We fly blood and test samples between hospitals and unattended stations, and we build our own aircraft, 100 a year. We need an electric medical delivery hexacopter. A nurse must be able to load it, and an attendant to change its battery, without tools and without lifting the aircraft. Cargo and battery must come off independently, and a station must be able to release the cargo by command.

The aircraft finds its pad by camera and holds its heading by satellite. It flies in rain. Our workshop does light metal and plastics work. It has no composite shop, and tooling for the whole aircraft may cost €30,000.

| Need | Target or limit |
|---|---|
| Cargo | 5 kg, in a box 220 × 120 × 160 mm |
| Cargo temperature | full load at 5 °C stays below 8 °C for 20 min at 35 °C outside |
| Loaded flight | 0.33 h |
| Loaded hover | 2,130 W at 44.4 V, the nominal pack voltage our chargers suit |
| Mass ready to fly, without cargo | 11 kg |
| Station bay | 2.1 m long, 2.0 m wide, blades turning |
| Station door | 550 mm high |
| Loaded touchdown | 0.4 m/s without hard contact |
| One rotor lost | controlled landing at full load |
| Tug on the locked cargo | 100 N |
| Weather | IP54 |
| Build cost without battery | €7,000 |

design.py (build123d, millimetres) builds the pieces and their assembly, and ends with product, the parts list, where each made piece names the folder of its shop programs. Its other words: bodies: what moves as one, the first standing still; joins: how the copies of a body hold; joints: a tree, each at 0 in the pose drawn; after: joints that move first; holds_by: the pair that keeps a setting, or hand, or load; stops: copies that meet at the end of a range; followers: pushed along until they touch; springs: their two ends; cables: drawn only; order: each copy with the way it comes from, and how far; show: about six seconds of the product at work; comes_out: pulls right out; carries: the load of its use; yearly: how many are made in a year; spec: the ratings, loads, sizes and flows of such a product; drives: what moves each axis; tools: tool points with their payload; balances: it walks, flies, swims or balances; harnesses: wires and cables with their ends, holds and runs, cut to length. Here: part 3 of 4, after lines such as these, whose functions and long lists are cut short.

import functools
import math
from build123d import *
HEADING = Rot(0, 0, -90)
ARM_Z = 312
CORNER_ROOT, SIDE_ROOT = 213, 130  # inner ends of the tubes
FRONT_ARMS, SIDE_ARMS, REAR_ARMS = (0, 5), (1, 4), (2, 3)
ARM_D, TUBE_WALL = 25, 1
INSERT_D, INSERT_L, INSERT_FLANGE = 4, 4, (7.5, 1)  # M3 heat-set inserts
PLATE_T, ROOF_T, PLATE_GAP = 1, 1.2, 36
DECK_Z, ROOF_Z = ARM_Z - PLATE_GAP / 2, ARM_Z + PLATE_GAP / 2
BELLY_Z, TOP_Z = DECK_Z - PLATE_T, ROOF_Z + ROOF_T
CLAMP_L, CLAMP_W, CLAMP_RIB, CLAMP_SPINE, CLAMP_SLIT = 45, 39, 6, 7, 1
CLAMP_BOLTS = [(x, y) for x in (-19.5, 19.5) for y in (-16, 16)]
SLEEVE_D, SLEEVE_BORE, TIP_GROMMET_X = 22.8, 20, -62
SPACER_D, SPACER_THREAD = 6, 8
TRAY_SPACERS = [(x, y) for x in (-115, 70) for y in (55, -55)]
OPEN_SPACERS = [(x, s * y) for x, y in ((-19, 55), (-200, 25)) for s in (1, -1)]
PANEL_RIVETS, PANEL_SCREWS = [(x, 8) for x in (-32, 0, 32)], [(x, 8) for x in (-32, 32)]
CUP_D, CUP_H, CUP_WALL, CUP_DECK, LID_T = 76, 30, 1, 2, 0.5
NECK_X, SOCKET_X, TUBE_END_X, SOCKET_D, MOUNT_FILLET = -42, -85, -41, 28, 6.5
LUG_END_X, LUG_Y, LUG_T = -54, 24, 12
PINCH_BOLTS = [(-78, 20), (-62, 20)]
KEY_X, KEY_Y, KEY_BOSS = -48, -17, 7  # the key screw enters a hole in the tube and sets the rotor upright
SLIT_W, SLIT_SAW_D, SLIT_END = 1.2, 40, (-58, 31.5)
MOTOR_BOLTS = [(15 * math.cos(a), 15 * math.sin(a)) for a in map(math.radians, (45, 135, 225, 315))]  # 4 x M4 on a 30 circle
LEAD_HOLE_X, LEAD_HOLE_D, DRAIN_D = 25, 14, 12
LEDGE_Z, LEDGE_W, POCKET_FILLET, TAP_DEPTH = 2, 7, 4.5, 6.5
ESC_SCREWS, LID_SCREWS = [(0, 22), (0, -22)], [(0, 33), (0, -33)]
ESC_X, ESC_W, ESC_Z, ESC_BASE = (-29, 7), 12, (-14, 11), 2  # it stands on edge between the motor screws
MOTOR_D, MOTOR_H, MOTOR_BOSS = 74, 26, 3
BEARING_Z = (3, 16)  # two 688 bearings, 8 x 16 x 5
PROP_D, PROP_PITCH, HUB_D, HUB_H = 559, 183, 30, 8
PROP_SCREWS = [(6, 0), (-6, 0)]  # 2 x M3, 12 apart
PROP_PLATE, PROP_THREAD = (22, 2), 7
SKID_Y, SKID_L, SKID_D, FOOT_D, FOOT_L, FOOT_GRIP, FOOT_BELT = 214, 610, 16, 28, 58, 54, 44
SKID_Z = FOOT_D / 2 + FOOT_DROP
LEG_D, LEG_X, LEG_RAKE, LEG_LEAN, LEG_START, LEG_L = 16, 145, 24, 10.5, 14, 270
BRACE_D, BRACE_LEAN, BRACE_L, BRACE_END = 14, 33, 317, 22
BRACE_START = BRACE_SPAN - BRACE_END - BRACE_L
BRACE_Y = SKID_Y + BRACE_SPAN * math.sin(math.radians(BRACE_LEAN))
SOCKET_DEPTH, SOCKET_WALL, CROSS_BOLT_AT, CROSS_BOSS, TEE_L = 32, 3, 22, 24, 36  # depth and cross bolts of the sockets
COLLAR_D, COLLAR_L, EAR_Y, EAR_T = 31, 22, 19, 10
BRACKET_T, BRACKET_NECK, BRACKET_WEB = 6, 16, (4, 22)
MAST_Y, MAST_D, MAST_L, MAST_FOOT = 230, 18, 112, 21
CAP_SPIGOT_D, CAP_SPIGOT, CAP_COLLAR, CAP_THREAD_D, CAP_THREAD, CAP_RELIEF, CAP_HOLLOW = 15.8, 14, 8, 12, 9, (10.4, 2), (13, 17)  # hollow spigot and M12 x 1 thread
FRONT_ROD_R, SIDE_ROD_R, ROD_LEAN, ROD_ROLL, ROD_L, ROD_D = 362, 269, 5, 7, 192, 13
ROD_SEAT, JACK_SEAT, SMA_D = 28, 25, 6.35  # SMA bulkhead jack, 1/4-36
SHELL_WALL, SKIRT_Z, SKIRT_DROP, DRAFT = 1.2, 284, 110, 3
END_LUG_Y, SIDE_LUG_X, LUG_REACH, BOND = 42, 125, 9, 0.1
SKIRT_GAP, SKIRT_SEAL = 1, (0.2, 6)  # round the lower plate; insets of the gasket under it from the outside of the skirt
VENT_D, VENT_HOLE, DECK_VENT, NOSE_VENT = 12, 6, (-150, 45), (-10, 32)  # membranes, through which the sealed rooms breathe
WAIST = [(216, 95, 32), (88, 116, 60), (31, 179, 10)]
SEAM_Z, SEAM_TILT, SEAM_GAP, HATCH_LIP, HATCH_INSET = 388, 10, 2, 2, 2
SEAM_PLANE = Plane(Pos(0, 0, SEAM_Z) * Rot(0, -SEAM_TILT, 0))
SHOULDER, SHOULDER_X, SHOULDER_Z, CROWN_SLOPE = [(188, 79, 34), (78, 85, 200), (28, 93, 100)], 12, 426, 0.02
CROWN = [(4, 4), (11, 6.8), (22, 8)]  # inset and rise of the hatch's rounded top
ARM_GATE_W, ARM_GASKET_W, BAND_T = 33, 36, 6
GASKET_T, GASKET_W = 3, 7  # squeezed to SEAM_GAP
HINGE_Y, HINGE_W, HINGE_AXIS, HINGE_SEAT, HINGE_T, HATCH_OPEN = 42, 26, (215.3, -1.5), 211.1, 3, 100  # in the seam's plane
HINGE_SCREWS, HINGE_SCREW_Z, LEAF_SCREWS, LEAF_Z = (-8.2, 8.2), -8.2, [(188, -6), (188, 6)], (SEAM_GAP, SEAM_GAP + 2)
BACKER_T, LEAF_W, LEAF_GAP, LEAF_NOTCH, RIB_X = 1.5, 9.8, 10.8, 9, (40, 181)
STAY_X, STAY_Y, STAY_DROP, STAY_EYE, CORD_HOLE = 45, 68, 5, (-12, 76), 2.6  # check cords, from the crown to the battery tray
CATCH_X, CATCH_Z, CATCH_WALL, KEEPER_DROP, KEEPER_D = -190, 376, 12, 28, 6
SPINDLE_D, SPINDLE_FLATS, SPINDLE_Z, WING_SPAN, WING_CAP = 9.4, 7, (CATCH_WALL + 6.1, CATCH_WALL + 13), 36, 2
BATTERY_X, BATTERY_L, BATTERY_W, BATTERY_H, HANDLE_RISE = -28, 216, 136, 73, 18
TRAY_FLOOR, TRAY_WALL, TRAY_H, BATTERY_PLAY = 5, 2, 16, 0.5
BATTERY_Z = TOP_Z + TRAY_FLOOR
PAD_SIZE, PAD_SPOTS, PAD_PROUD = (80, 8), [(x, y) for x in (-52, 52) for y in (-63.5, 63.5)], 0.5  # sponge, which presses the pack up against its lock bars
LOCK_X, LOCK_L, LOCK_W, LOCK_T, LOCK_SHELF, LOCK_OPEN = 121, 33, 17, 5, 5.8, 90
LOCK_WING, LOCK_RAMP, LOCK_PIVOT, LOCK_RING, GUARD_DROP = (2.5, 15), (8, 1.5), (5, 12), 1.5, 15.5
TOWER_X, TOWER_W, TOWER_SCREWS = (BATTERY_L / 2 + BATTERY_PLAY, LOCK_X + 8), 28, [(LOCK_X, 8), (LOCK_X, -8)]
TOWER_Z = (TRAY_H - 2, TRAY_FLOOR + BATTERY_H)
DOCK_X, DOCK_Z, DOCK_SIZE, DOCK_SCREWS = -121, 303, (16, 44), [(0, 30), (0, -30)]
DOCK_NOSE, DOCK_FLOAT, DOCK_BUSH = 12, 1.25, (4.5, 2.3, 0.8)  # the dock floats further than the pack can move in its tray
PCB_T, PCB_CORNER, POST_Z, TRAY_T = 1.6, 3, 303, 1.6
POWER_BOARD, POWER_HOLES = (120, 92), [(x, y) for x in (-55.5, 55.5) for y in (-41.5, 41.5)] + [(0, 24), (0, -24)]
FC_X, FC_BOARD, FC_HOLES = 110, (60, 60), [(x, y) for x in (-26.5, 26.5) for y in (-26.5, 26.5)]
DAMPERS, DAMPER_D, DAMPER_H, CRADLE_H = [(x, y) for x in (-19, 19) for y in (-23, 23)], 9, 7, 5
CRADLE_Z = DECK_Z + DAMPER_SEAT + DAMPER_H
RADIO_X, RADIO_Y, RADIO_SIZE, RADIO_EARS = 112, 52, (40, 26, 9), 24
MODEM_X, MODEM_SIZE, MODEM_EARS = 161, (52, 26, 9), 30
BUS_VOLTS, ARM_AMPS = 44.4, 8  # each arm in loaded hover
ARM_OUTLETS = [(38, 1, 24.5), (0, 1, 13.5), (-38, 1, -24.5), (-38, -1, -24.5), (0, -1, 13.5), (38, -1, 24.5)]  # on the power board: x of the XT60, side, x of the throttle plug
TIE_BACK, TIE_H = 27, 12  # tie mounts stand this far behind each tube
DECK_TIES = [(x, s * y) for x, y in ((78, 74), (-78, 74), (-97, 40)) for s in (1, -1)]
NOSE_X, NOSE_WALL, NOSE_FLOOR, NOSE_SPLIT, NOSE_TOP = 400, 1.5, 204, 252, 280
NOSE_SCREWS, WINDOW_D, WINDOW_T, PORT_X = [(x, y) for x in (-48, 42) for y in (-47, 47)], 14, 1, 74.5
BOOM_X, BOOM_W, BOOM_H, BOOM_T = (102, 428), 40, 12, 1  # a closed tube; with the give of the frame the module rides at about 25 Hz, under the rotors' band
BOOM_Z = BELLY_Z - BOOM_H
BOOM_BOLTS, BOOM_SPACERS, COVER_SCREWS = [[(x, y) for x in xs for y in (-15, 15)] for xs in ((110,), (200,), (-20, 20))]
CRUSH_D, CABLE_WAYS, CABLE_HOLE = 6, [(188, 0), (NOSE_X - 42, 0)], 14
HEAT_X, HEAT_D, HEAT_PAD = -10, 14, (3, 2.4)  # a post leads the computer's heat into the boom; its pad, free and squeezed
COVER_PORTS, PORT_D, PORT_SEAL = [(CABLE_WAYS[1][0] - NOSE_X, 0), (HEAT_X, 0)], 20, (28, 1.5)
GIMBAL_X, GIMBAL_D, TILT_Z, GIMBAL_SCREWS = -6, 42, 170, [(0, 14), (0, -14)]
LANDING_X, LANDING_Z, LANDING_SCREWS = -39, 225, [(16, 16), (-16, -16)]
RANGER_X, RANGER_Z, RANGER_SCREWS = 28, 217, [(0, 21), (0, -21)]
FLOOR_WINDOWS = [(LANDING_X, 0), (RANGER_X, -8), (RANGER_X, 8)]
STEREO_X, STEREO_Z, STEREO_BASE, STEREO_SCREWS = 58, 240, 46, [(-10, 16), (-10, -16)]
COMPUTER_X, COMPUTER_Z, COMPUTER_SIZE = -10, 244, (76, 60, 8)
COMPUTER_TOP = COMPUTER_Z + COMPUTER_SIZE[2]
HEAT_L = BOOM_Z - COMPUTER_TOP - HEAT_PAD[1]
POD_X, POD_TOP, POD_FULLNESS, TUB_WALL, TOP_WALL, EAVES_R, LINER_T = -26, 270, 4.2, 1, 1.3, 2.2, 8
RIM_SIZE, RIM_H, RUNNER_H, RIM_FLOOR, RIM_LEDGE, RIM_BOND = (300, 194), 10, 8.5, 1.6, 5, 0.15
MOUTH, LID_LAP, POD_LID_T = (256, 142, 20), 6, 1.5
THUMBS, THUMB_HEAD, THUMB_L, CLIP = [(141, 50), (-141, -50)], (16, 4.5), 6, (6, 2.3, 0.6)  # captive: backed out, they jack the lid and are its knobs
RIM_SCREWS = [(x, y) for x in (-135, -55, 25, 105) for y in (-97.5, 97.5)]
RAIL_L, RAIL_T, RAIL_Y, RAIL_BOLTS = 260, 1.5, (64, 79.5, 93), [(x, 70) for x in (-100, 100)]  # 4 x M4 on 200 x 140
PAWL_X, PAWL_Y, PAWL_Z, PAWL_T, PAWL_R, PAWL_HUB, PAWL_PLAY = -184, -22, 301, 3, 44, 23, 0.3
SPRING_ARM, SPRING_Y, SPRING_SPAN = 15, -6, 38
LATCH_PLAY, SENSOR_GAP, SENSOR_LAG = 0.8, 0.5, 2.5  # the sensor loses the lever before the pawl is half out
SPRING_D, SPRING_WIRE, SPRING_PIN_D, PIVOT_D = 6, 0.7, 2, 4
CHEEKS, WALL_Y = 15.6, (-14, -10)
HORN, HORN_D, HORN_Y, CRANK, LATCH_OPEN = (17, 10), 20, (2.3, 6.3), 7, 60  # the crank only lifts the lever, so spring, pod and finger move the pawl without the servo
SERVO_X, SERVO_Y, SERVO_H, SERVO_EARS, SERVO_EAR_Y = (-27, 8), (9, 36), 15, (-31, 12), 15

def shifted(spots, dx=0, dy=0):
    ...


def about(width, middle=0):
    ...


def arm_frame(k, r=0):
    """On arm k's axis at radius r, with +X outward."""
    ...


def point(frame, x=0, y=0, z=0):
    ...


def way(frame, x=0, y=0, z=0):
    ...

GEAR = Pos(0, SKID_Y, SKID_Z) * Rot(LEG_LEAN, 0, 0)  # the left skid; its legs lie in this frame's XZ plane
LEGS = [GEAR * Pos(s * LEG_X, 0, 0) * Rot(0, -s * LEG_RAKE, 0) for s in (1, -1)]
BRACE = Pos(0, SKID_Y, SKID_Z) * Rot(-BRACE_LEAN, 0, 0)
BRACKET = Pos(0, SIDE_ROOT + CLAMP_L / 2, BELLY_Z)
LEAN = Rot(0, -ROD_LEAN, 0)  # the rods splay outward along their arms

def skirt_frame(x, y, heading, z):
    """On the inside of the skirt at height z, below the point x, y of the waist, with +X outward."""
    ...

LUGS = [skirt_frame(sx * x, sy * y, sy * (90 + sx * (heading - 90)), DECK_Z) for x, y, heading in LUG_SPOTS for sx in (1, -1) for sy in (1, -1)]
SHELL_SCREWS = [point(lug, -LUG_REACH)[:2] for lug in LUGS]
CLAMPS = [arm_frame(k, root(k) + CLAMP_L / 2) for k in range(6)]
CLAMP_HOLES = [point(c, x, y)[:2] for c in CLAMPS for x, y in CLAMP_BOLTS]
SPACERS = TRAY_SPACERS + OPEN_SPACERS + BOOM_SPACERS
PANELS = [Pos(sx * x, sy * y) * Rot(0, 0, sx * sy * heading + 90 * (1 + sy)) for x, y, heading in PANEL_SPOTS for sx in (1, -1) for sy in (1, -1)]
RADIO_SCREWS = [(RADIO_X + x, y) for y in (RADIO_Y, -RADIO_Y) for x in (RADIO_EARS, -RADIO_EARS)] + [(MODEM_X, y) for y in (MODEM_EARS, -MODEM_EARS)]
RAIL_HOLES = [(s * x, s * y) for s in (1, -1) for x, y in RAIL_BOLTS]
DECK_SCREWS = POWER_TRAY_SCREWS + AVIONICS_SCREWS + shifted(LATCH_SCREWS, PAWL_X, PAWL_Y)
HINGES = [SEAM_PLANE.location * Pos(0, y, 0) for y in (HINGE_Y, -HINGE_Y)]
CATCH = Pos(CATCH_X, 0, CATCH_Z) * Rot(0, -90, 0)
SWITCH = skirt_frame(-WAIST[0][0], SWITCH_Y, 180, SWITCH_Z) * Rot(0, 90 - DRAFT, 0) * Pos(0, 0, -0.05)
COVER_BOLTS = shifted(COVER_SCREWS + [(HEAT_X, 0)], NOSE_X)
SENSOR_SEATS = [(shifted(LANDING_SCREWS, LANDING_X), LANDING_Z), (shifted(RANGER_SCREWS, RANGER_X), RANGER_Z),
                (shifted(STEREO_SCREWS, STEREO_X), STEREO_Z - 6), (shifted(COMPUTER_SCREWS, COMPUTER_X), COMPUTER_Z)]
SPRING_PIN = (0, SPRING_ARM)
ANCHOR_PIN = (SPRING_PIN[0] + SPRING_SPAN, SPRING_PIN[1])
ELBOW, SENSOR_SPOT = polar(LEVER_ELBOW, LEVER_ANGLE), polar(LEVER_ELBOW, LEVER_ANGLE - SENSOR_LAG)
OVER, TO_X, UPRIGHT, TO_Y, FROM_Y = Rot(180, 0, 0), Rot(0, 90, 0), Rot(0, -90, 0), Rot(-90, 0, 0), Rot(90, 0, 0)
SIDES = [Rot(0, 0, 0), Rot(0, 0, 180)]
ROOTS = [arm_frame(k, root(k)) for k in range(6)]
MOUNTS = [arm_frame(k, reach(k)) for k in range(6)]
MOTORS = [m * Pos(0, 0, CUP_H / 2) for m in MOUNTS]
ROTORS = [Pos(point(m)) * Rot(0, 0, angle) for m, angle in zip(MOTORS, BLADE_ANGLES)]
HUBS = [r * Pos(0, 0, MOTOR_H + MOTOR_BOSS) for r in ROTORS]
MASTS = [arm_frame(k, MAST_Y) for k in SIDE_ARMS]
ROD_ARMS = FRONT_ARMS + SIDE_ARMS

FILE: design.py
HOLDERS = [arm_frame(k, r) * Rot(s * ROD_ROLL, 0, 0) for arms, r in ((FRONT_ARMS, FRONT_ROD_R), (SIDE_ARMS, SIDE_ROD_R)) for k, s in zip(arms, (1, -1))]
HEADS = [arm_frame(k, BRACE_Y) for k in SIDE_ARMS]
CROSS_BOLTS = [side * frame for side in SIDES for frame in (  # on each side: three at the top, three at the foot, three through the skid
    *[frame for at, turns in ((-CROSS_BOLT_AT, (TO_X, UPRIGHT)), (CROSS_BOLT_AT, (FROM_Y, FROM_Y)))
      for frame in (*[leg * Pos(0, 0, LEG_START + at % LEG_L) * turn for leg, turn in zip(LEGS, turns)], BRACE * Pos(0, 0, BRACE_START + at % BRACE_L) * TO_X)],
    *[GEAR * Pos(x, 0, 0) * FROM_Y for x in (LEG_X, -LEG_X)], BRACE * TO_Y)]
NOSE, LATCH, TILT = Pos(NOSE_X, 0, 0), Pos(PAWL_X, PAWL_Y, PAWL_Z), Pos(NOSE_X + GIMBAL_X, 0, TILT_Z)
SHAFT = LATCH * Pos(HORN[0], 0, HORN[1])
TOWERS = [Pos(BATTERY_X, 0, TOP_Z) * side for side in SIDES]
LOCKS = [tower * Pos(LOCK_X, 0, TOWER_Z[1]) for tower in TOWERS]
POD, LID_Z = Pos(POD_X, 0, -RIM_BOND), POD_TOP + RIM_LEDGE
CROWN_UNDERSIDE = Pos(0, 0, SHOULDER_Z + CROWN[-1][1] - SHELL_WALL - BOND) * Rot(0, -math.degrees(math.atan(CROWN_SLOPE)), 0)
STAY_LUGS = [CROWN_UNDERSIDE * Pos(STAY_X, 0, 0) * side * Pos(0, STAY_Y, 0) for side in SIDES]


def on(spots, z, turn=Pos(), frames=(Pos(),)):
    return [frame * Pos(x, y, z) * turn for frame in frames for x, y in spots]


def each(frames, *moves):
    return [frame * move for frame in frames for move in moves]


PLACES = {
    "Lower plate": [Pos(0, 0, BELLY_Z)],
    "Upper plate": [Pos(0, 0, ROOF_Z)],
    "Root clamp": CLAMPS + each(CLAMPS, OVER),
    "Clamp dowel": each(CLAMPS, Pos(0, 0, -PLATE_GAP / 2)),
    "Clamp bolt, thread lock": on(CLAMP_HOLES, TOP_Z),
    "Clamp nut": on(CLAMP_BOLTS, BELLY_Z - ARM_Z, OVER, [CLAMPS[k] for k in FRONT_ARMS + REAR_ARMS]),
    "Spacer": on(SPACERS, DECK_Z),
    "Spacer screw, thread lock": on(TRAY_SPACERS + OPEN_SPACERS, BELLY_Z, OVER) + on(TRAY_SPACERS, TOP_Z + TRAY_WALL) + on(OPEN_SPACERS + BOOM_SPACERS, TOP_Z),
    "Side panel": each(PANELS, Pos(0, 0, DECK_Z)),
    "Panel rivet": on(PANEL_RIVETS, DECK_Z + PLATE_T, frames=PANELS),
    "Panel nut": on(PANEL_SCREWS, ROOF_Z - PLATE_T, OVER, PANELS),
    "Panel screw, thread lock": on(PANEL_SCREWS, TOP_Z, frames=PANELS),
    "Skirt gasket": [Pos(0, 0, BELLY_Z - GASKET_T)],
    "Boom gasket": [skirt_frame(WAIST[0][0], 0, 0, BELLY_Z) * Pos(-SKIRT_GAP, 0, -BELLY_Z) * Plane.YZ.location],
    "Vent": [Pos(*DECK_VENT, DECK_Z), NOSE * Pos(*NOSE_VENT, NOSE_FLOOR + NOSE_WALL)],
    "Tie mount": each(ROOTS, Pos(-TIE_BACK, 0, -PLATE_GAP / 2)) + on(DECK_TIES, DECK_Z),
    "Front arm tube": [ROOTS[k] for k in FRONT_ARMS],
    "Side arm tube": [ROOTS[k] for k in SIDE_ARMS],
    "Rear arm tube": [ROOTS[k] for k in REAR_ARMS],
    "Root sleeve": each(ROOTS, TO_X),
    "Tip sleeve": each(MOUNTS, Pos(TUBE_END_X - CLAMP_L, 0, 0) * TO_X * Rot(0, 0, -90)),
    "Tube grommet": each(ROOTS, TO_X),
    "Tip grommet": each(MOUNTS, Pos(TIP_GROMMET_X, 0, 0) * TO_X),
    "Arm gasket": [arm_frame(k, WAIST[-1][1] if k in SIDE_ARMS else CORNER_ROOT + CLAMP_L) * Plane.YZ.location for k in range(6)],
    "Motor mount": MOUNTS,
    "Pinch bolt, thread lock": on(PINCH_BOLTS, -LUG_T / 2, OVER, MOUNTS),
    "Key screw, thread lock": each(MOUNTS, Pos(KEY_X, KEY_Y, 0) * FROM_Y),
    "Mount lid": each(MOUNTS, Pos(0, 0, -CUP_H / 2 - LID_T)),
    "Mount lid screw, thread lock": on(LID_SCREWS, -CUP_H / 2 - LID_T, OVER, MOUNTS),
    "Speed controller": each(MOUNTS, Pos(0, 0, LEDGE_Z)),
    "Controller screw, thread lock": on(ESC_SCREWS, LEDGE_Z - ESC_BASE, OVER, MOUNTS),
    "Motor stator": MOTORS,
    "Motor winding": MOTORS,
    "Motor bearing": each(MOTORS, *[Pos(0, 0, z) for z in BEARING_Z]),
    "Motor rotor": ROTORS,
    "Motor screw, thread lock": on(MOTOR_BOLTS, -CUP_DECK, OVER, MOTORS),
    "Propeller CCW": HUBS[0::2],
    "Propeller CW": HUBS[1::2],
    "Propeller plate": each(HUBS, Pos(0, 0, HUB_H)),
    "Hub screw, thread lock": on(PROP_SCREWS, HUB_H + PROP_PLATE[1], frames=HUBS),
    "Leg bracket": each(SIDES, BRACKET),
    "Bracket insert": on(CLAMP_BOLTS, BELLY_Z - ARM_Z, frames=[CLAMPS[k] for k in SIDE_ARMS]),
    "Leg": each(each(SIDES, *LEGS), Pos(0, 0, LEG_START) * UPRIGHT),
    "Leg tee": each(each(SIDES, GEAR), *each(SIDES, Pos(LEG_X, 0, 0))),
    "Brace": each(SIDES, BRACE * Pos(0, 0, BRACE_START) * UPRIGHT),
    "Brace tee": each(SIDES, BRACE),
    "Brace head": HEADS,
    "Head washer": each(HEADS, Pos(0, EAR_Y, EAR_T / 2), Pos(0, EAR_Y, -EAR_T / 2) * OVER),
    "Head bolt": on([(0, EAR_Y)], EAR_T / 2 + 0.5, frames=HEADS),
    "Head nut": on([(0, EAR_Y)], -EAR_T / 2 - 0.5, OVER, HEADS),
    "Skid": each(SIDES, GEAR * Pos(-SKID_L / 2, 0, 0)),
    "Skid foot": each(each(SIDES, Pos(0, SKID_Y, SKID_Z)), *each(SIDES, Pos(SKID_L / 2 - FOOT_GRIP, 0, 0) * TO_X)),
    "Cross bolt": each(CROSS_BOLTS, Pos(0, 0, CROSS_BOSS / 2)),
    "Cross nut": each(CROSS_BOLTS, Pos(0, 0, -CROSS_BOSS / 2) * OVER),
    "Mast socket": MASTS,
    "Mast": each(MASTS, Pos(0, 0, MAST_FOOT) * UPRIGHT),
    "Mast cap": each(MASTS, Pos(0, 0, MAST_FOOT + MAST_L)),
    "Mast jack": each(MASTS, Pos(0, 0, MAST_FOOT + MAST_L + CAP_COLLAR + CAP_THREAD)),
    "Disc antenna": each(MASTS, Pos(0, 0, MAST_FOOT + MAST_L + CAP_COLLAR)),
    "Antenna holder": HOLDERS,
    "Antenna jack": each(HOLDERS, LEAN * Pos(0, 0, -JACK_SEAT)),
    "Rod antenna": each(HOLDERS, LEAN * Pos(0, 0, -ROD_SEAT)),
    "Shell": [Pos()],
    "Shell lug": LUGS,
    "Shell insert": on(SHELL_SCREWS, DECK_Z, OVER),
    "Shell screw, nylon patch": on(SHELL_SCREWS, BELLY_Z, OVER),
    "Safety switch": [SWITCH],
    "Switch nut": [SWITCH * Pos(0, 0, SHELL_WALL + 0.12)],
    "Hatch": [Pos()],
    "Hatch gasket": [SEAM_PLANE.location],
    "Hinge body": HINGES,
    "Hinge leaf": HINGES,
    "Hinge backer": on([(HINGE_SEAT - SHELL_WALL - 2 * BOND, 0)], HINGE_SCREW_Z, UPRIGHT, HINGES),
    "Hinge bar": [Pos()],
    "Stay lug": STAY_LUGS,
    "Hinge screw": on([(HINGE_SEAT + HINGE_T, y) for y in HINGE_SCREWS], HINGE_SCREW_Z, TO_X, HINGES),
    "Hinge nut": on([(HINGE_SEAT - SHELL_WALL - 2 * BOND - BACKER_T, y) for y in HINGE_SCREWS], HINGE_SCREW_Z, UPRIGHT, HINGES),
    "Hatch insert": on(LEAF_SCREWS, LEAF_Z[1], OVER, HINGES),
    "Hatch screw, nylon patch": on(LEAF_SCREWS, LEAF_Z[0], OVER, HINGES),
    "Catch bush": [Pos()],
    "Catch keeper": [Pos()],
    "Catch body": [CATCH],
    "Catch hook": [CATCH],
    "Catch nut": [CATCH * Pos(0, 0, CATCH_WALL)],
    "Catch wing": [CATCH],
    "Wing screw, thread lock": [CATCH * Pos(0, 0, SPINDLE_Z[1] + WING_CAP)],
    "Battery": [Pos(BATTERY_X, 0, BATTERY_Z)],
    "Battery tray": [Pos(BATTERY_X, 0, TOP_Z)],
    "Battery pad": on(shifted(PAD_SPOTS, BATTERY_X), BATTERY_Z - SEAM_GAP),
    "Key tower": TOWERS[:1],
    "Guide tower": TOWERS[1:],
    "Tower screw": on(TOWER_SCREWS, TOWER_Z[0] - 3, OVER, TOWERS),
    "Battery dock": [Pos(DOCK_X, 0, DOCK_Z)],
    "Dock bush": on(shifted(DOCK_SCREWS, DOCK_X), DOCK_Z),
    "Lock bar": LOCKS,
    "Lock ring": each(LOCKS, Pos(0, 0, (LOCK_T + LOCK_PIVOT[1] - LOCK_SHELF) / 2)),
    "Lock screw": each(LOCKS, Pos(0, 0, LOCK_PIVOT[1] - LOCK_SHELF)),
    "Lock nut": each(LOCKS, Pos(0, 0, -LOCK_SHELF) * OVER),
    "Lock guard": [CROWN_UNDERSIDE * Pos(BATTERY_X, 0, 0) * side * Pos(LOCK_X, 0, 0) for side in SIDES],
    "Power tray": [Pos(0, 0, DECK_Z)],
    "Power board": [Pos(0, 0, POST_Z)],
    "Avionics tray": [Pos(0, 0, DECK_Z)],
    "Deck screw": on(DECK_SCREWS, BELLY_Z, OVER),
    "Post screw": on(POWER_HOLES, POST_Z + PCB_T) + on(shifted(DOCK_SCREWS, DOCK_X), DOCK_Z + sum(DOCK_BUSH[1:])) + on(RADIO_SCREWS, POST_Z + 2),
    "Damper": on(shifted(DAMPERS, FC_X), CRADLE_Z - DAMPER_H / 2),
    "Controller cradle": [Pos(FC_X, 0, CRADLE_Z)],
    "Flight controller": [Pos(FC_X, 0, CRADLE_Z + CRADLE_H)],
    "Cradle screw": on(shifted(FC_HOLES, FC_X), CRADLE_Z + CRADLE_H + PCB_T),
    "Satellite receiver": [Pos(RADIO_X, RADIO_Y, POST_Z)],
    "Backup radio": [Pos(RADIO_X, -RADIO_Y, POST_Z)],
    "Modem": [Pos(MODEM_X, 0, POST_Z) * Rot(0, 0, 90)],
    "Nose boom": [Pos(0, 0, BOOM_Z + BOOM_H / 2)],
    "Boom plug": [Pos(x, 0, BOOM_Z + BOOM_H / 2) * side for x, side in zip(BOOM_X[::-1], SIDES)],
    "Boom sleeve": on(BOOM_BOLTS + BOOM_SPACERS, BELLY_Z - BOOM_T, OVER) + on(COVER_BOLTS, BOOM_Z + BOOM_T),
    "Boom bolt, thread lock": on(BOOM_BOLTS + BOOM_SPACERS, BOOM_Z, OVER),
    "Boom nut": on(BOOM_BOLTS, DECK_Z),
    "Deck grommet": on(CABLE_WAYS[:1], DECK_Z),
    "Sensor cover": [NOSE],
    "Cover insert": on(shifted(COVER_SCREWS, NOSE_X), BOOM_Z),
    "Cover screw, thread lock": on(COVER_BOLTS, BELLY_Z),
    "Hood grommet": on(CABLE_WAYS[1:], BOOM_Z, OVER),
    "Port gasket": on(shifted(COVER_PORTS, NOSE_X), NOSE_TOP),
    "Heat post": [NOSE * Pos(HEAT_X, 0, COMPUTER_TOP + HEAT_PAD[1])],
    "Thermal pad": [NOSE * Pos(HEAT_X, 0, COMPUTER_TOP)],
    "Sensor housing": [NOSE],
    "Nose gasket": [NOSE * Pos(0, 0, NOSE_SPLIT - SEAM_GAP)],
    "Housing screw": on(shifted(NOSE_SCREWS, NOSE_X), NOSE_SPLIT - 4.5, OVER),
    "Window": on(shifted(FLOOR_WINDOWS, NOSE_X), NOSE_FLOOR + NOSE_WALL) + on([(NOSE_X + PORT_X, y) for y in about(STEREO_BASE)], STEREO_Z, TO_X),
    "Landing camera": [NOSE * Pos(LANDING_X, 0, LANDING_Z)],
    "Rangefinder": [NOSE * Pos(RANGER_X, 0, RANGER_Z)],
    "Stereo camera": [NOSE * Pos(STEREO_X, 0, STEREO_Z)],
    "Vision computer": [NOSE * Pos(COMPUTER_X, 0, COMPUTER_Z)],
    "Module screw": [place for spots, z in SENSOR_SEATS for place in on(spots, z + PCB_T, frames=[NOSE])],
    "Gimbal base": [TILT],
    "Gimbal camera": [TILT],
    "Gimbal screw, thread lock": on(shifted(GIMBAL_SCREWS, NOSE_X + GIMBAL_X), NOSE_FLOOR + NOSE_WALL),
    "Pod rail": each(SIDES, Pos(-RAIL_L / 2, 0, BELLY_Z - RAIL_T)),
    "Rail bolt": on(RAIL_HOLES, BELLY_Z - RAIL_T, OVER),
    "Rail nut": on(RAIL_HOLES, DECK_Z),
    "Pod tub": [POD],
    "Pod top": [POD],
    "Pod liner": [Pos()],
    "Pod rim": [Pos(0, 0, POD_TOP)],
    "Rim screw": on(RIM_SCREWS, POD_TOP - RIM_BOND - TOP_WALL, OVER),
    "Rim insert": on(THUMBS, POD_TOP + INSERT_L),
    "Lid gasket": [Pos(0, 0, LID_Z - BAND_T)],
    "Pod lid": [Pos(0, 0, LID_Z)],
    "Lid plug": [Pos(0, 0, LID_Z - LINER_T)],
    "Thumb screw": on(THUMBS, LID_Z + POD_LID_T),
    "Thumb clip": on(THUMBS[:1], LID_Z - 0.22, OVER, SIDES),
    "Latch bracket": [LATCH],
    "Latch pawl": [LATCH],
    "Pivot pin": [LATCH * Pos(0, 8, 0) * FROM_Y],
    "Spring pin": [LATCH * Pos(SPRING_PIN[0], PAWL_T / 2, SPRING_PIN[1]) * FROM_Y, LATCH * Pos(ANCHOR_PIN[0], WALL_Y[0], ANCHOR_PIN[1]) * TO_Y],
    "Latch spring": [LATCH * Pos(SPRING_PIN[0] + SPRING_PIN_D / 2, SPRING_Y, SPRING_PIN[1]) * TO_X],
    "Servo case": [SHAFT],
    "Servo horn": [SHAFT],
    "Horn screw, thread lock": [SHAFT * Pos(CRANK, HORN_Y[0], 0) * FROM_Y],  # its head is the crank pin
    "Servo screw": on([(x, SERVO_EAR_Y + PCB_T) for x in SERVO_EARS], 0, TO_Y, [SHAFT]),
    "Latch sensor": [LATCH * Pos(SENSOR_SPOT[0], -PAWL_T / 2 - SENSOR_GAP, SENSOR_SPOT[1]) * FROM_Y],
}


# ======== The product
def copies(name, *numbers):
    """The names of a piece's copies: all, or those with the given numbers."""
    return [f"{name}-{n}" for n in numbers or range(1, len(PLACES[name]) + 1)]


def every(*names):
    return [copy for name in names for copy in copies(name)]


def share(k, count):
    """The numbers of the copies that belong to the k-th arm or side."""
    return range(k * count + 1, (k + 1) * count + 1)


def put(names, direction=(0, 0, 1), travel=40):
    return {"put": names, "from": list(direction), "travel": travel}


def fit(name, *numbers, sense=1, travel=20):
    """Steps that bring copies in along their own Z; those that lie alike go in together."""
    alike = {}
    for copy in copies(name, *numbers):
        alike.setdefault(tuple(way(PLACES[name][int(copy.rpartition("-")[2]) - 1], z=sense)), []).append(copy)
    return [put(names, direction, travel) for direction, names in alike.items()]


def stood(data):
    """Turns every point and direction in the data from the aircraft's frame to the floor's."""
    if isinstance(data, dict):
        return {key: stood(value) for key, value in data.items()}
    if isinstance(data, (list, tuple)):
        return way(HEADING, *data) if len(data) == 3 and all(isinstance(v, (int, float)) for v in data) else [stood(v) for v in data]
    return data


def made(name, material, finish, **more):
    return {name: {"folder": name.lower().replace(" ", "_"), "material": material, "finish": finish, **more}}


def unit(name, what, grams, finish, material, **more):
    return {name: {"bought": what, "grams": grams, "finish": finish, "material": material, **more}}


def thread(d, pitch, a, b, male=False):
    return {"male": male, "d": d, "pitch": pitch, "from": list(a), "to": list(b)}


def tapped(spots, z0, z1, d=3, pitch=0.5):
    return [thread(d, pitch, (x, y, z0), (x, y, z1)) for x, y in spots]


DOWN = (0, 0, -1)
ALLOY, SHEET_ALLOY, ANODISED, DYED, SILVER, ORANGE = "aluminium 6061-T6", "aluminium 5052-H32", "black anodised", "black plastic", "#b4bac2 paint", "#f2620f plastic"
MOTOR = "brushless outrunner motor 6612, 24N28P, 140 KV, 44.4 V, 1100 W peak, sensorless"
HINGE, CATCH_UNIT = "torque hinge 26 mm, 0.4 N m, with stop", "quarter-turn hook latch M10 with detent"
GIMBAL, SERVO = "tilt gimbal camera with brushless motor and magnetic encoder, 5 V 2 W", "mini servo 35 x 15, metal gears, potentiometer, 5 V, 2 N m stall"

STANDARD = {
    "ISO4762 M3x45": ["Clamp bolt, thread lock"], "ISO4762 M3x12": ["Pinch bolt, thread lock"], "ISO4762 M3x16": ["Head bolt", "Hub screw, thread lock"], "ISO4762 M3x5": ["Horn screw, thread lock"],
    "ISO7380 M3x6": ["Mount lid screw, thread lock", "Controller screw, thread lock", "Shell screw, nylon patch", "Hatch screw, nylon patch", "Gimbal screw, thread lock",
                     "Key screw, thread lock", "Panel screw, thread lock", "Wing screw, thread lock"],
    "ISO7380 M3x8": ["Spacer screw, thread lock"], "ISO7380 M3x12": ["Hinge screw"], "ISO7380 M3x16": ["Cover screw, thread lock"], "ISO7380 M3x20": ["Boom bolt, thread lock"], "ISO7380 M3x30": ["Cross bolt"],
    "ISO7380 M4x8": ["Motor screw, thread lock"], "ISO7380 M4x10": ["Rail bolt"], "ISO7089 M3": ["Head washer"],
    "TAPPING 2.9x9.5": ["Deck screw", "Post screw", "Housing screw", "Rim screw", "Tower screw"], "TAPPING 2.2x6.5": ["Cradle screw", "Module screw", "Servo screw"],
    "ISO10511 M3": ["Clamp nut", "Head nut", "Cross nut", "Boom nut", "Hinge nut"], "ISO10511 M4": ["Lock nut", "Rail nut"], "ISO4035 M10x0.75": ["Catch nut", "Switch nut"],
    "INSERT M3x4": ["Shell insert", "Hatch insert", "Cover insert", "Rim insert"], "CLINCH M3": ["Panel nut"], "ORING 5x1.5": ["Lock ring"], "DIN6799 2.3": ["Thumb clip"],
    "ISO2338 3x8": ["Clamp dowel"], "ISO2338 4x16": ["Pivot pin"],
}
PIECES = {
    **{k: v for name in ("Lower plate", "Upper plate", "Skid", "Latch pawl") for k, v in made(name, "aluminium 7075-T6", ANODISED).items()},
    **{k: v for name in ("Root clamp", "Front arm tube", "Side arm tube", "Rear arm tube", "Leg", "Brace", "Mast", "Mount lid", "Propeller plate", "Hinge backer", "Nose boom")
       for k, v in made(name, ALLOY, ANODISED).items()},
    **{k: v for name in ("Leg tee", "Brace tee", "Brace head", "Mast socket", "Antenna holder", "Battery tray", "Guide tower", "Power tray", "Avionics tray", "Controller cradle",
                         "Sensor housing", "Sensor cover", "Pod rim", "Latch bracket", "Shell lug", "Hinge bar", "Stay lug", "Catch bush", "Catch keeper",
                         "Catch wing", "Key tower", "Lock bar", "Lock guard") for k, v in made(name, "PA12", DYED).items()},
    **made("Motor mount", ALLOY, ANODISED, threads=tapped(PINCH_BOLTS, SLIT_W / 2, LUG_T / 2) + tapped(ESC_SCREWS, LEDGE_Z, LEDGE_Z + TAP_DEPTH) + tapped(LID_SCREWS, -CUP_H / 2, TAP_DEPTH - CUP_H / 2)
           + [thread(3, 0.5, (KEY_X, KEY_Y, 0), (KEY_X, -ARM_D / 2, 0))]),
    **made("Spacer", ALLOY, "aluminium", threads=tapped([(0, 0)], 0, SPACER_THREAD) + tapped([(0, 0)], PLATE_GAP, PLATE_GAP - SPACER_THREAD)),
    **made("Mast cap", ALLOY, "aluminium", threads=[thread(CAP_THREAD_D, 1, (0, 0, CAP_COLLAR + CAP_RELIEF[1]), (0, 0, CAP_COLLAR + CAP_THREAD), True)]),
    **made("Root sleeve", "phenolic laminate", "#8a7a4a plastic"),
    **made("Tip sleeve", "phenolic laminate", "#8a7a4a plastic"),
    **made("Heat post", ALLOY, "aluminium", threads=tapped([(0, 0)], HEAT_L, HEAT_L - SPACER_THREAD)),
    **made("Side panel", SHEET_ALLOY, ANODISED),
    **made("Pod rail", SHEET_ALLOY, ANODISED),
    **made("Shell", "PC-ABS", SILVER),
    **made("Hatch", "PC-ABS", SILVER),
    **made("Leg bracket", "PA12", "dark grey plastic"),
    **made("Skid foot", "rubber EPDM", "black rubber"),
    **made("Pod tub", "ASA", ORANGE),
    **made("Pod top", "ASA", ORANGE),
    **made("Pod lid", "ASA", ORANGE),
    **{k: v for name in ("Pod liner", "Lid plug") for k, v in made(name, "foam", "white foam").items()},
    **{k: v for name in ("Lid gasket", "Hatch gasket", "Arm gasket", "Nose gasket", "Skirt gasket", "Boom gasket", "Port gasket", "Battery pad")
       for k, v in made(name, "foam", "black foam").items()},  # soft closed-cell EPDM sponge
    **made("Latch spring", "stainless steel 304", "stainless steel"),
    **made("Power board", "FR4", "green"),
    **made("Flight controller", "FR4", "green"),
    **unit("Motor stator", MOTOR, 119, ANODISED, "aluminium", threads=tapped(MOTOR_BOLTS, 0, 7, 4, 0.7)),
    **unit("Motor winding", MOTOR, 56, "copper", "copper"),
    **unit("Motor bearing", MOTOR, 4, "stainless steel", "stainless steel"),
    **unit("Motor rotor", MOTOR, 89, ANODISED, "aluminium", threads=tapped(PROP_SCREWS, MOTOR_H + MOTOR_BOSS, MOTOR_H + MOTOR_BOSS - PROP_THREAD)),
    **unit("Propeller CCW", "carbon propeller 22 x 7.2 inch, CCW", 60, DYED, "carbon fibre"),
    **unit("Propeller CW", "carbon propeller 22 x 7.2 inch, CW", 60, DYED, "carbon fibre"),
    **unit("Speed controller", "potted ESC, brushless motor driver 12S 44.4 V 40 A with telemetry and MR30 socket, IP67", 38, "dark grey plastic", "aluminium"),
    **unit("Tube grommet", "open grommet 20 x 18, EPDM", 1.5, "black rubber", "rubber EPDM"),
    **unit("Tip grommet", "split cable grommet 20 x 6, EPDM", 1.1, "black rubber", "rubber EPDM"),
    **unit("Hood grommet", "grommet 14 x 11 for 1 mm sheet, EPDM", 0.5, "black rubber", "rubber EPDM"),
    **unit("Bracket insert", "flanged knurled heat-set insert M3 x 7", 0.6, "brass", "brass", threads=tapped([(0, 0)], 0, -BRACKET_T - INSERT_FLANGE[1])),
    **unit("Deck grommet", "grommet 14 x 11 for 2 mm sheet, EPDM", 0.6, "black rubber", "rubber EPDM"),
    **unit("Tie mount", "self-adhesive cable tie mount 14 x 14", 1, "white plastic", "PA6"),
    **unit("Damper", "hollow damper ball 9 x 7, silicone 30 Shore A, 0.2 N/mm", 0.3, "blue rubber", "silicone"),
    **unit("Vent", "self-adhesive membrane vent 12 mm on a polyester backing, IP67", 0.1, "white plastic", "PET"),
    **unit("Boom plug", "end plug for tube 40 x 12 x 1", 1.6, DYED, "PVC"),
    **unit("Boom sleeve", "plain spacer 6 x 3.2 x 11", 0.6, "aluminium", "aluminium"),
    **unit("Dock bush", "flanged spacer M3, 4.5 x 2.3", 0.7, "stainless steel", "stainless steel"),
    **unit("Lock screw", "shoulder screw 5 x 12, M4", 4.2, "stainless steel", "stainless steel", threads=[thread(4, 0.7, (0, 0, -LOCK_PIVOT[1]), (0, 0, -LOCK_PIVOT[1] - 7), True)]),
    **unit("Thermal pad", "soft thermal gap pad 14 x 3, 6 W/m K", 1.4, "grey rubber", "silicone"),
    "Panel rivet": {"bought": "RIVET 3.2x2", "finish": "aluminium", "material": "aluminium"},
    **unit("Disc antenna", "multi-band GNSS antenna 104 mm, M12 mount with coax contact", 85, "#d8dce4 plastic", "ASA", threads=tapped([(0, 0)], 0, CAP_THREAD + 2, CAP_THREAD_D, 1)),
    **unit("Mast jack", "blind-mate coax contact with pigtail", 2, "nickel", "stainless steel"),
    **unit("Antenna jack", "SMA bulkhead jack with coax pigtail", 3, "nickel", "stainless steel", threads=[thread(SMA_D, 0.706, (0, 0, 0), (0, 0, -10), True)]),
    **unit("Rod antenna", "wide-band rod antenna 700 to 2700 MHz, SMA", 18, DYED, "ASA", threads=tapped([(0, 0)], 0, -8, SMA_D, 0.706)),
    **unit("Hinge body", HINGE, 8, "black paint", "zinc"),
    **unit("Hinge leaf", HINGE, 9, "black paint", "zinc"),
    **unit("Catch body", CATCH_UNIT, 9, "stainless steel", "stainless steel", threads=[thread(10, 0.75, (0, 0, 0), (0, 0, CATCH_WALL + 6), True)]),
    **unit("Catch hook", CATCH_UNIT, 12, "stainless steel", "stainless steel", threads=tapped([(0, 0)], SPINDLE_Z[1], SPINDLE_Z[1] - 6)),
    **unit("Battery", "lithium battery pack 12S 44.4 V 18 Ah 800 Wh with BMS protection, fuse, thermistor and soft-start switch", 4200, "dark grey plastic", "PC"),
    **unit("Battery dock", "floating blind-mate battery connector 180 A 60 V with data pins", 38, DYED, "PA6"),
    **unit("Satellite receiver", "dual-antenna RTK GNSS receiver 5 V 1 W", 18, "aluminium", "aluminium"),
    **unit("Backup radio", "telemetry radio 900 MHz with termination output, 5 V 2 W", 18, "aluminium", "aluminium"),
    **unit("Modem", "USB cellular modem 5 V 3 W", 24, "aluminium", "aluminium"),
    **unit("Window", "coated glass window 14 x 1", 0.4, "clear", "glass"),
    **unit("Landing camera", "USB board camera 38 x 38, M12 lens, 5 V 1 W", 30, "green plastic", "FR4"),
    **unit("Rangefinder", "laser rangefinder 5 V 0.4 W", 8, DYED, "ABS"),
    **unit("Stereo camera", "USB stereo camera 5 V 1 W", 20, DYED, "ABS"),
    **unit("Vision computer", "single-board computer with heat spreader, 12 V 5 W", 65, "aluminium", "aluminium"),
    **unit("Gimbal base", GIMBAL, 45, DYED, "aluminium", threads=tapped(GIMBAL_SCREWS, NOSE_FLOOR - TILT_Z, NOSE_FLOOR - TILT_Z - 6)),
    **unit("Gimbal camera", GIMBAL, 25, "#c4c6c8 paint", "aluminium"),
    **unit("Servo case", SERVO, 38, DYED, "aluminium"),
    **unit("Servo horn", SERVO, 3, "aluminium", "aluminium", threads=[thread(3, 0.5, *[(CRANK, y, 0) for y in HORN_Y])]),
    **unit("Latch sensor", "inductive proximity switch 4 mm, 1 mm range on all metals, 5 V", 3, "stainless steel", "stainless steel"),
    **unit("Spring pin", "grooved pin with neck DIN 1469 C 2x10", 0.2, "stainless steel", "stainless steel"),
    **unit("Thumb screw", "captive thumb screw M3x6 with 16 mm knurled aluminium head and nylon patch", 2.5, "stainless steel", "stainless steel", threads=[thread(3, 0.5, (0, 0, -2.4), (0, 0, -THUMB_L), True)]),
    **unit("Safety switch", "sealed latching push switch M10 with lamp, gold contacts, IP67, 0.1 A, with JST GH socket", 5, "red plastic", "PA6", threads=[thread(10, 0.75, (0, 0, 0), (0, 0, 8), True)]),
    **{name: {"bought": size, "finish": {"INSERT": "brass", "ORING": "black rubber"}.get(size.split()[0], "stainless steel")} for size, names in STANDARD.items() for name in names},
}

ARM_TUBES = {k: f"{kind} arm tube-{n}" for kind, arms in (("Front", FRONT_ARMS), ("Side", SIDE_ARMS), ("Rear", REAR_ARMS)) for n, k in enumerate(arms, 1)}
PROPELLERS = [f"Propeller {'CW' if k % 2 else 'CCW'}-{k // 2 + 1}" for k in range(6)]

JOINS = [
    *[join for k, arm in ARM_TUBES.items() for n in [k + 1] for join in (
        [f"Root sleeve-{n}", arm, "glue"], [f"Tip sleeve-{n}", arm, "glue"], [f"Tube grommet-{n}", f"Root sleeve-{n}", "press"], [f"Motor mount-{n}", arm, "clamp"],
        [f"Root clamp-{n}", arm, "clamp"], [f"Root clamp-{n + 6}", arm, "clamp"], [f"Clamp dowel-{n}", f"Root clamp-{n}", "press"],
        [f"Tip grommet-{n}", f"Tip sleeve-{n}", "press"], [f"Arm gasket-{n}", arm, "glue"])],
    *[[copy, "Lower plate-1", "glue"] for copy in every("Tie mount", "Skirt gasket", "Nose boom") + ["Vent-1"]],
    *[[copy, "Nose boom-1", "glue"] for copy in every("Boom sleeve", "Boom plug", "Boom gasket")],
    *[[nut, panel, "press"] for k, panel in enumerate(copies("Side panel")) for nut in copies("Panel nut", *share(k, len(PANEL_SCREWS)))],
    *[[copy, host, "glue"] for name, host in (("Battery pad", "Battery tray-1"), ("Port gasket", "Sensor cover-1"), ("Thermal pad", "Vision computer-1")) for copy in copies(name)],
    *[[lug, "Hatch-1", "glue"] for lug in every("Stay lug", "Lock guard")],
    *[[jack, holder, "glue"] for jack, holder in zip(copies("Antenna jack"), copies("Antenna holder"))],
    *[[f"Antenna holder-{n}", ARM_TUBES[k], "glue"] for n, k in enumerate(ROD_ARMS, 1)],
    *[join for n in (1, 2) for join in (
        [f"Mast socket-{n}", f"Side arm tube-{n}", "glue"], [f"Mast-{n}", f"Mast socket-{n}", "glue"], [f"Mast cap-{n}", f"Mast-{n}", "glue"],
        [f"Mast jack-{n}", f"Mast cap-{n}", "glue"], [f"Brace head-{n}", f"Side arm tube-{n}", "clamp"],
        *[[foot, f"Skid-{n}", "press"] for foot in copies("Skid foot", *share(n - 1, 2))],
        *[[insert, f"Leg bracket-{n}", "press"] for insert in copies("Bracket insert", *share(n - 1, 4))])],
    *[[insert, host, "press"] for name, host in (("Hatch insert", "Hinge bar-1"), ("Cover insert", "Sensor cover-1"), ("Rim insert", "Pod rim-1")) for insert in copies(name)],
    *[join for lug, insert in zip(copies("Shell lug"), copies("Shell insert")) for join in ([lug, "Shell-1", "glue"], [insert, lug, "press"])],
    *[[copy, "Sensor housing-1", "glue"] for copy in every("Window", "Gimbal base") + ["Vent-2"]],
    *[[f"{a}-1", f"{b}-1", "glue"] for a, b in (("Hatch gasket", "Shell"), ("Pod top", "Pod tub"), ("Pod liner", "Pod tub"), ("Pod liner", "Pod top"), ("Pod rim", "Pod top"),
                                                ("Lid gasket", "Pod lid"), ("Nose gasket", "Sensor housing"), ("Lid plug", "Pod lid"), ("Latch sensor", "Latch bracket"),
                                                ("Hinge bar", "Hatch"), ("Catch bush", "Hatch"), ("Catch keeper", "Shell"))],
    ["Pivot pin-1", "Latch bracket-1", "glue"], ["Spring pin-1", "Latch pawl-1", "press"], ["Spring pin-2", "Latch bracket-1", "glue"],
]


def arm_steps(k):
    """One arm, built on the bench from the root outward."""
    n, outward = k + 1, way(ROOTS[k], x=1)
    steps = [{"put": [ARM_TUBES[k]]}, *fit("Root sleeve", n, sense=-1, travel=60), *fit("Tip sleeve", n, travel=60), *fit("Tube grommet", n, sense=-1),
             *fit("Tip grommet", n, travel=30), *fit("Arm gasket", n, travel=420)]  # the harness is drawn through first, and the split grommet closes round it
    if k in SIDE_ARMS:
        side = SIDE_ARMS.index(k) + 1
        steps += [put([f"Mast socket-{side}"], outward, 400), put([f"Mast-{side}"]), put([f"Mast cap-{side}"]), put([f"Mast jack-{side}"])]
    if k in ROD_ARMS:
        steps += [put([f"@holder {ROD_ARMS.index(k) + 1}"], outward, 350)]
    if k in SIDE_ARMS:
        steps += [put([f"Brace head-{side}"], outward, 200), *fit("Head washer", *share(side - 1, 2)), *fit("Head bolt", side), *fit("Head nut", side)]
    return steps + [
        put([f"Motor mount-{n}"], outward, 60), *fit("Key screw, thread lock", n), *fit("Pinch bolt, thread lock", *share(k, 2)),
        put([f"Motor stator-{n}", f"Motor winding-{n}", *copies("Motor bearing", *share(k, 2)), f"Motor rotor-{n}"]), *fit("Motor screw, thread lock", *share(k, 4), travel=40),
        put([f"Speed controller-{n}"], DOWN), *fit("Controller screw, thread lock", *share(k, 2), travel=30)]


def gear_steps(side):
    bolts = list(share(side, 9))
    pinned = lambda numbers: [*fit("Cross bolt", *numbers, travel=35), *fit("Cross nut", *numbers, travel=10)]
    struts = [(f"Leg-{n}", f"Leg tee-{n}", way(PLACES["Leg"][n - 1], x=-1)) for n in share(side, 2)] + [(f"Brace-{side + 1}", f"Brace tee-{side + 1}", way(PLACES["Brace"][side], x=-1))]
    return [*[put([strut], down) for strut, _, down in struts], *pinned(bolts[:3]), *[put([foot], down) for _, foot, down in struts], *pinned(bolts[3:6]),
            put([f"Skid-{side + 1}"], (1, 0, 0), 500), *pinned(bolts[6:]), *fit("Skid foot", *share(side, 2), travel=60)]


BELLY_SCREWS = len(TRAY_SPACERS + OPEN_SPACERS)
ORDER = [
    *[{"group": f"holder {n}", "steps": [{"put": [f"Antenna holder-{n}"]}, {"put": [f"Antenna jack-{n}"], "path": [way(holder * LEAN, z=27), way(holder, x=40)]}]} for n, holder in enumerate(HOLDERS, 1)],
    *[{"group": f"arm {k + 1}", "steps": arm_steps(k)} for k in range(6)],
    {"group": "servo", "steps": [{"put": every("Servo case", "Servo horn")}, *fit("Horn screw, thread lock")]},
    {"group": "pawl", "steps": [{"put": ["Latch pawl-1"]}, *fit("Spring pin", 1)]},
    {"group": "latch", "steps": [{"put": ["Latch bracket-1"]}, put(["@servo"]), *fit("Servo screw", travel=30), put(["@pawl"], (-1, 0, 0), 70), *fit("Pivot pin"), *fit("Spring pin", 2, sense=-1),
                                 put(["Latch spring-1"]), *fit("Latch sensor")]},
    *[{"group": f"panel {k + 1}", "steps": [{"put": [panel]}, *fit("Panel nut", *share(k, len(PANEL_SCREWS)))]} for k, panel in enumerate(copies("Side panel"))],
    {"group": "avionics", "steps": [{"put": ["Avionics tray-1"]}, put(copies("Damper"))]},
    {"group": "boom", "steps": [{"put": ["Nose boom-1"]}, *fit("Boom sleeve"), *fit("Hood grommet"), put(["Heat post-1"], DOWN), *fit("Cover screw, thread lock", 5),
                                *[put([plug], way(place, x=1)) for plug, place in zip(copies("Boom plug"), PLACES["Boom plug"])]]},
    {"group": "sensors", "steps": [{"put": ["Sensor housing-1"]}, *fit("Window", travel=60), *fit("Vent", 2, travel=60), put(every("Gimbal base", "Gimbal camera"), DOWN), *fit("Gimbal screw, thread lock", travel=60),
                                   put(every("Landing camera", "Rangefinder", "Stereo camera"), travel=60), *fit("Module screw", *range(1, 7), travel=60),
                                   put(["Vision computer-1"]), *fit("Module screw", *range(7, 11)), put(every("Nose gasket", "Thermal pad"))]},
    {"group": "hinge bar", "steps": [{"put": ["Hinge bar-1"]}, *fit("Hatch insert")]},
    {"group": "hatch", "steps": [{"put": ["Hatch-1"]}, put(["@hinge bar"], way(HINGES[0], z=-1)), put(every("Stay lug", "Lock guard"), DOWN), {"put": ["Catch bush-1"], "path": [[25, 0, 0], [0, 0, -80]]}]},
    {"group": "shell", "steps": [{"put": ["Shell-1"]}, put(copies("Shell lug"), DOWN), *fit("Shell insert"),
                                 {"put": ["Safety switch-1"], "path": [way(SWITCH, z=-25), [0, 0, -60]]}, *fit("Switch nut"), *fit("Hatch gasket"),
                                 *[put([f"Hinge body-{n}", f"Hinge leaf-{n}"], way(HINGES[0], z=1)) for n in (1, 2)], {"put": copies("Hinge backer"), "path": [[-45, 0, 0], [0, 0, 40]]},
                                 *fit("Hinge screw"), *fit("Hinge nut", travel=12),
                                 put(["@hatch"], way(HINGES[0], z=1), 60), *fit("Hatch screw, nylon patch"), put(["Catch keeper-1"], DOWN, 80),  # these screws are driven with the hatch open
                                 {"put": every("Catch body", "Catch hook"), "path": [[48, 0, 0], [0, 0, -120]]}, *fit("Catch nut", travel=25), *fit("Catch wing"), *fit("Wing screw, thread lock")]},
    {"group": "pod top", "steps": [{"put": ["Pod top-1"]}, put(["Pod rim-1"]), *fit("Rim screw", travel=40), *fit("Rim insert")]},
    {"group": "pod lid", "steps": [{"put": ["Pod lid-1"]}, put(["Lid plug-1"], DOWN), put(["Lid gasket-1"], DOWN), *fit("Thumb screw"),
                                   *[put([clip], way(place, x=1), 12) for clip, place in zip(copies("Thumb clip"), PLACES["Thumb clip"])]]},
    {"group": "pod", "steps": [{"put": ["Pod tub-1"]}, put(["Pod liner-1"], travel=200), put(["@pod top"]), put(["@pod lid"])]},
    {"put": ["Lower plate-1"]},
    *[put([f"@panel {k + 1}"]) for k in range(len(PANELS))], *fit("Panel rivet", sense=-1), *fit("Vent", 1),
    put(["@boom"], DOWN), *fit("Boom bolt, thread lock", 1, 2), *fit("Boom nut"), *fit("Deck grommet"),
    put(every("Spacer", "Tie mount", "Power tray")), put(["@avionics"]), put(["@latch"], travel=60),
    *fit("Spacer screw, thread lock", *range(1, BELLY_SCREWS + 1)), *fit("Boom bolt, thread lock", 3, 4), *fit("Deck screw"),
    put(copies("Pod rail"), DOWN), *fit("Rail bolt"), *fit("Rail nut"),
    put(every("Power board", "Battery dock", "Satellite receiver", "Backup radio", "Modem")), *fit("Dock bush"), *fit("Post screw", travel=50),
    put(["Controller cradle-1"]), put(["Flight controller-1"]), *fit("Cradle screw"),
    put(copies("Root clamp", *share(0, 6))), *fit("Clamp dowel", travel=30), *[put([f"@arm {k + 1}"], travel=60) for k in range(6)],
    {"group": "cover", "steps": [{"put": ["Sensor cover-1"]}, *fit("Cover insert"), put(copies("Port gasket"))]}, put(["@cover"], DOWN), *fit("Cover screw, thread lock", *share(0, 4)), put(["@sensors"], DOWN), *fit("Housing screw", travel=50),
    put(copies("Root clamp", *share(1, 6))), put(["Upper plate-1"], travel=200),
    *[step for n in (1, 2) for step in ({"group": f"bracket {n}", "steps": [{"put": [f"Leg bracket-{n}"]}, *fit("Bracket insert", *share(n - 1, 4), sense=-1, travel=50)]}, put([f"@bracket {n}"], DOWN))],
    *fit("Clamp bolt, thread lock", travel=50), *fit("Clamp nut"), *fit("Panel screw, thread lock"), put(["Skirt gasket-1"], DOWN, 60), put(["Boom gasket-1"]),
    {"group": "tray", "steps": [{"put": ["Battery tray-1"]}, put(every("Key tower", "Guide tower", "Battery pad")), *fit("Tower screw")]},
    put(["@tray"]), *fit("Spacer screw, thread lock", *[BELLY_SCREWS + n for n in share(0, len(SPACERS))]), put(["Battery-1"], travel=100),  # the battery goes in last, through the open hatch
    put(copies("Lock bar")), *fit("Lock ring"), *fit("Lock screw"), *[{"put": [nut], "path": [[0, 0, -8], way(lock, x=20), [0, 0, 40]]} for nut, lock in zip(copies("Lock nut"), LOCKS)],
    *gear_steps(0), *gear_steps(1),
    put(copies("Mount lid"), DOWN), *fit("Mount lid screw, thread lock"), *fit("Rod antenna", sense=-1),
    put(["@shell"], travel=220), *fit("Shell screw, nylon patch"), put(copies("Disc antenna")), put(["@pod"], (-1, 0, 0), 500),  # the striker lifts the pawl as the pod slides on
    put(PROPELLERS), put(copies("Propeller plate")), *fit("Hub screw, thread lock"),
]


# ======== Wiring
# VBUS  44.4 V from the battery (fuse and soft start inside), 48 A in loaded hover, 150 to 170 A for seconds, through the 180 A dock: "Battery" to the power board.
#       Each of "Arm 1" to "Arm 6" takes 8 A in hover and 25 A for seconds: a 20 A time-lag fuse, an XT60 (30 A) and AWG12.
# +12V  converter on the power board, 1.2 A, fused at 2: "Nose" to the computer, whose 5 V ports feed modem, cameras, rangefinder and gimbal ("Sensors").
# +5VA  converter on the power board, 0.9 A: "Controller power" to the flight controller and on to "Receiver"; "Radio"; the latch sensor ("Switches"). Each has a fuse of its own.
# +5VB  second converter, to 3.5 A: shares controller and radio through diodes, and feeds the latch servo through a resettable fuse ("Servo").
# Each rotor: sensorless motor, "Phases" to its speed controller; throttle and telemetry by its arm's twisted wires; braking is electrical.
#       With one rotor lost, four carry the load at 1.3 N m, between rated and peak: enough to land at once, not to fly on.
# Arming: closing the safety switch sounds a buzzer for ten seconds, in which its user steps clear; then the throttle gate opens and the switch lights up.
#       In flight the processor's FLYING line holds the gate open against a broken switch loop; it cannot open a shut gate.
# Stop: the radio's termination line goes straight to the gate and shuts it at any time, from outside the rotors' reach; the processor only listens to it.
UP, AHEAD, LEFT = [0, 0, 1], [1, 0, 0], [0, 1, 0]
LOOP_Z, RADIO_TOP = 322, POST_Z + RADIO_SIZE[2]
DOCK_LEAD_Z, DOCK_LEAD_L = DOCK_Z + 9, 74  # the battery leads leave the dock low, and arch clear of the upper plate
BOARD_LOOP_L, RADIO_LOOP_L = 48, 40  # the flight controller's loops stay below the edges of its window


def end(copy, by, at, out=UP, **more):
    return {"on": copy, "by": by, "at": list(at), "out": list(out), **more}


def socket(ref, board="Power board-1"):
    return {"board": board, "ref": ref}


def tie(n, bundle, beside=0):
    return {"tie": f"Tie mount-{n}", "at": point(PLACES["Tie mount"][n - 1], 0, beside, TIE_H + bundle / 2), "along": way(PLACES["Tie mount"][n - 1], x=1)}


def tape(copy, at, along):
    return {"by": "tape", "on": copy, "at": list(at), "along": along}


def leads(a, b, nets, amps=0.3, first=1, size="AWG28 PTFE"):
    """Pin to pin; at b they begin on pin first."""
    colours = iter(["white", "yellow", "green", "blue", "orange", "violet", "brown", "grey"] * 2)
    return [[net, f"{a}.{n + 1}", f"{b}.{n + first}", f"{size} {'black' if net == 'GND' else 'red' if net[0] == '+' else next(colours)}", amps if net == "GND" or net[0] == "+" else 0.01]
            for n, net in enumerate(nets)]


def arm_harness(k):
    n, (x, side, signal_x), mount = k + 1, ARM_OUTLETS[k], MOUNTS[k]
    if k in SIDE_ARMS:
        holds, first, power, guide, length = {}, "root", ["power", 38, "root"], [signal_x / 2, side * 58, LOOP_Z], 424
    else:
        holds, first, power, guide, length = {"deck": tie(7 + (FRONT_ARMS + REAR_ARMS).index(k), 5.8)}, "deck", ["power", 48, "deck", 93, "root"], [x, side * 62, LOOP_Z], 451
    return {"name": f"Arm {n}", "after": f"@arm {n}",
            "holds": {**holds, "root": tie(n, 6.4), "tip": {"by": f"Tip grommet-{n}", "at": point(mount, TIP_GROMMET_X), "along": way(mount, x=1)}},
            "ends": {"power": socket(f"J1{n}"), "throttle": socket(f"J2{n}") | {"keyed": f"label M{n}"},
                     "esc": end(f"Speed controller-{n}", "lead", point(mount, ESC_X[0]), way(mount, x=-1), row=UP, pitch=3)},
            "runs": [power, {"via": ["throttle", 75, guide, first], "cover": "twisted"}, {"via": ["root", length, "tip"], "cover": "braid"}, ["tip", 34, "esc"]],
            "wires": [["GND", "power.1", "esc.1", "AWG12 PTFE black", ARM_AMPS], [f"ARM{n}", "power.2", "esc.2", "AWG12 PTFE red", ARM_AMPS],
                      *leads("throttle", "esc", [f"ESC{n}", "GND", f"DATA{n}"], 0.01, 3)]}


def coax_harness(k, on_mast):
    """From a jack along arm k: masts go to the satellite receiver, side rods to the radio, front rods to the modem."""
    side = ARM_OUTLETS[k][1]
    holds = {"root": tie(k + 1, 4.4 if on_mast else 1.2, -4 * side)}
    if on_mast:
        n = SIDE_ARMS.index(k)
        jack, inward = end(f"Mast jack-{n + 1}", "lead", point(PLACES["Mast jack"][n], z=-12), DOWN), [270, point(MASTS[n], z=16), point(MASTS[n], -30, 0, 5)]
    else:
        n = ROD_ARMS.index(k)
        seat = PLACES["Antenna jack"][n]
        jack, inward = end(f"Antenna jack-{n + 1}", "lead", point(seat, z=6), way(seat, z=1)), [182 if k in SIDE_ARMS else 192, point(seat, -25, 0, 22)]
    radio = "Satellite receiver-1" if on_mast else "Backup radio-1"
    if k in FRONT_ARMS:
        plug, onward = end("Modem-1", "U.FL", (MODEM_X - 8, side * 20, RADIO_TOP), exit=[0, side, 0]), [72]
    elif on_mast == (side > 0):
        holds["deck"] = tape("Lower plate-1", (40, side * 91, DECK_Z + 0.8), AHEAD)
        plug, onward = end(radio, "U.FL", (RADIO_X - 12, side * (RADIO_Y + 8), RADIO_TOP), exit=[0, side, 0]), [58, [14, side * 87, 305], "deck", 87, [84, side * 84, RADIO_TOP + 2]]
    else:  # across the deck, between the two boards
        holds |= {"deck": tape("Lower plate-1", (40, side * 88, DECK_Z + 0.8), AHEAD), "lane": tape("Lower plate-1", (76 + side * 1.5, side * 16, DECK_Z + 0.8), LEFT)}
        plug = end(radio, "U.FL", (RADIO_X - 15, -side * (RADIO_Y - 9), RADIO_TOP), exit=[-1, 0, 0])
        onward = [60, [14, side * 85, 303], "deck", 100, [62, side * 78, 297], [77, side * 58, 297], "lane", 75, [76, -side * 25, 306]]
    return {"name": f"{'Mast' if on_mast else 'Rod'} coax {n + 1}", "after": f"@arm {k + 1}", "ends": {"jack": jack, "radio": plug | {"keyed": "label"}}, "holds": holds,
            "runs": [{"via": ["jack", *inward, "root"], "cover": "sleeve"}, ["root", *onward, "radio"]],
            "cables": [{"kind": "coax", "d": 1.13, "from": "jack", "to": "radio", "amps": 0.05}]}


def phase_harness(k):
    n, mount = k + 1, MOUNTS[k]
    return {"name": f"Phases {n}", "after": f"Speed controller-{n}", "runs": [["motor", 27, "esc"]],
            "ends": {"motor": end(f"Motor stator-{n}", "lead", point(MOTORS[k], LEAD_HOLE_X), DOWN, row=way(mount, x=1), pitch=3),
                     "esc": end(f"Speed controller-{n}", "MR30", point(mount, ESC_X[1], 0, -6), way(mount, x=1), row=DOWN)},
            "wires": [[f"{phase}{n}", f"motor.{pin}", f"esc.{pin}", f"AWG16 silicone {colour}", 10] for pin, (phase, colour) in enumerate(zip("UVW", ("red", "yellow", "black")), 1)]}
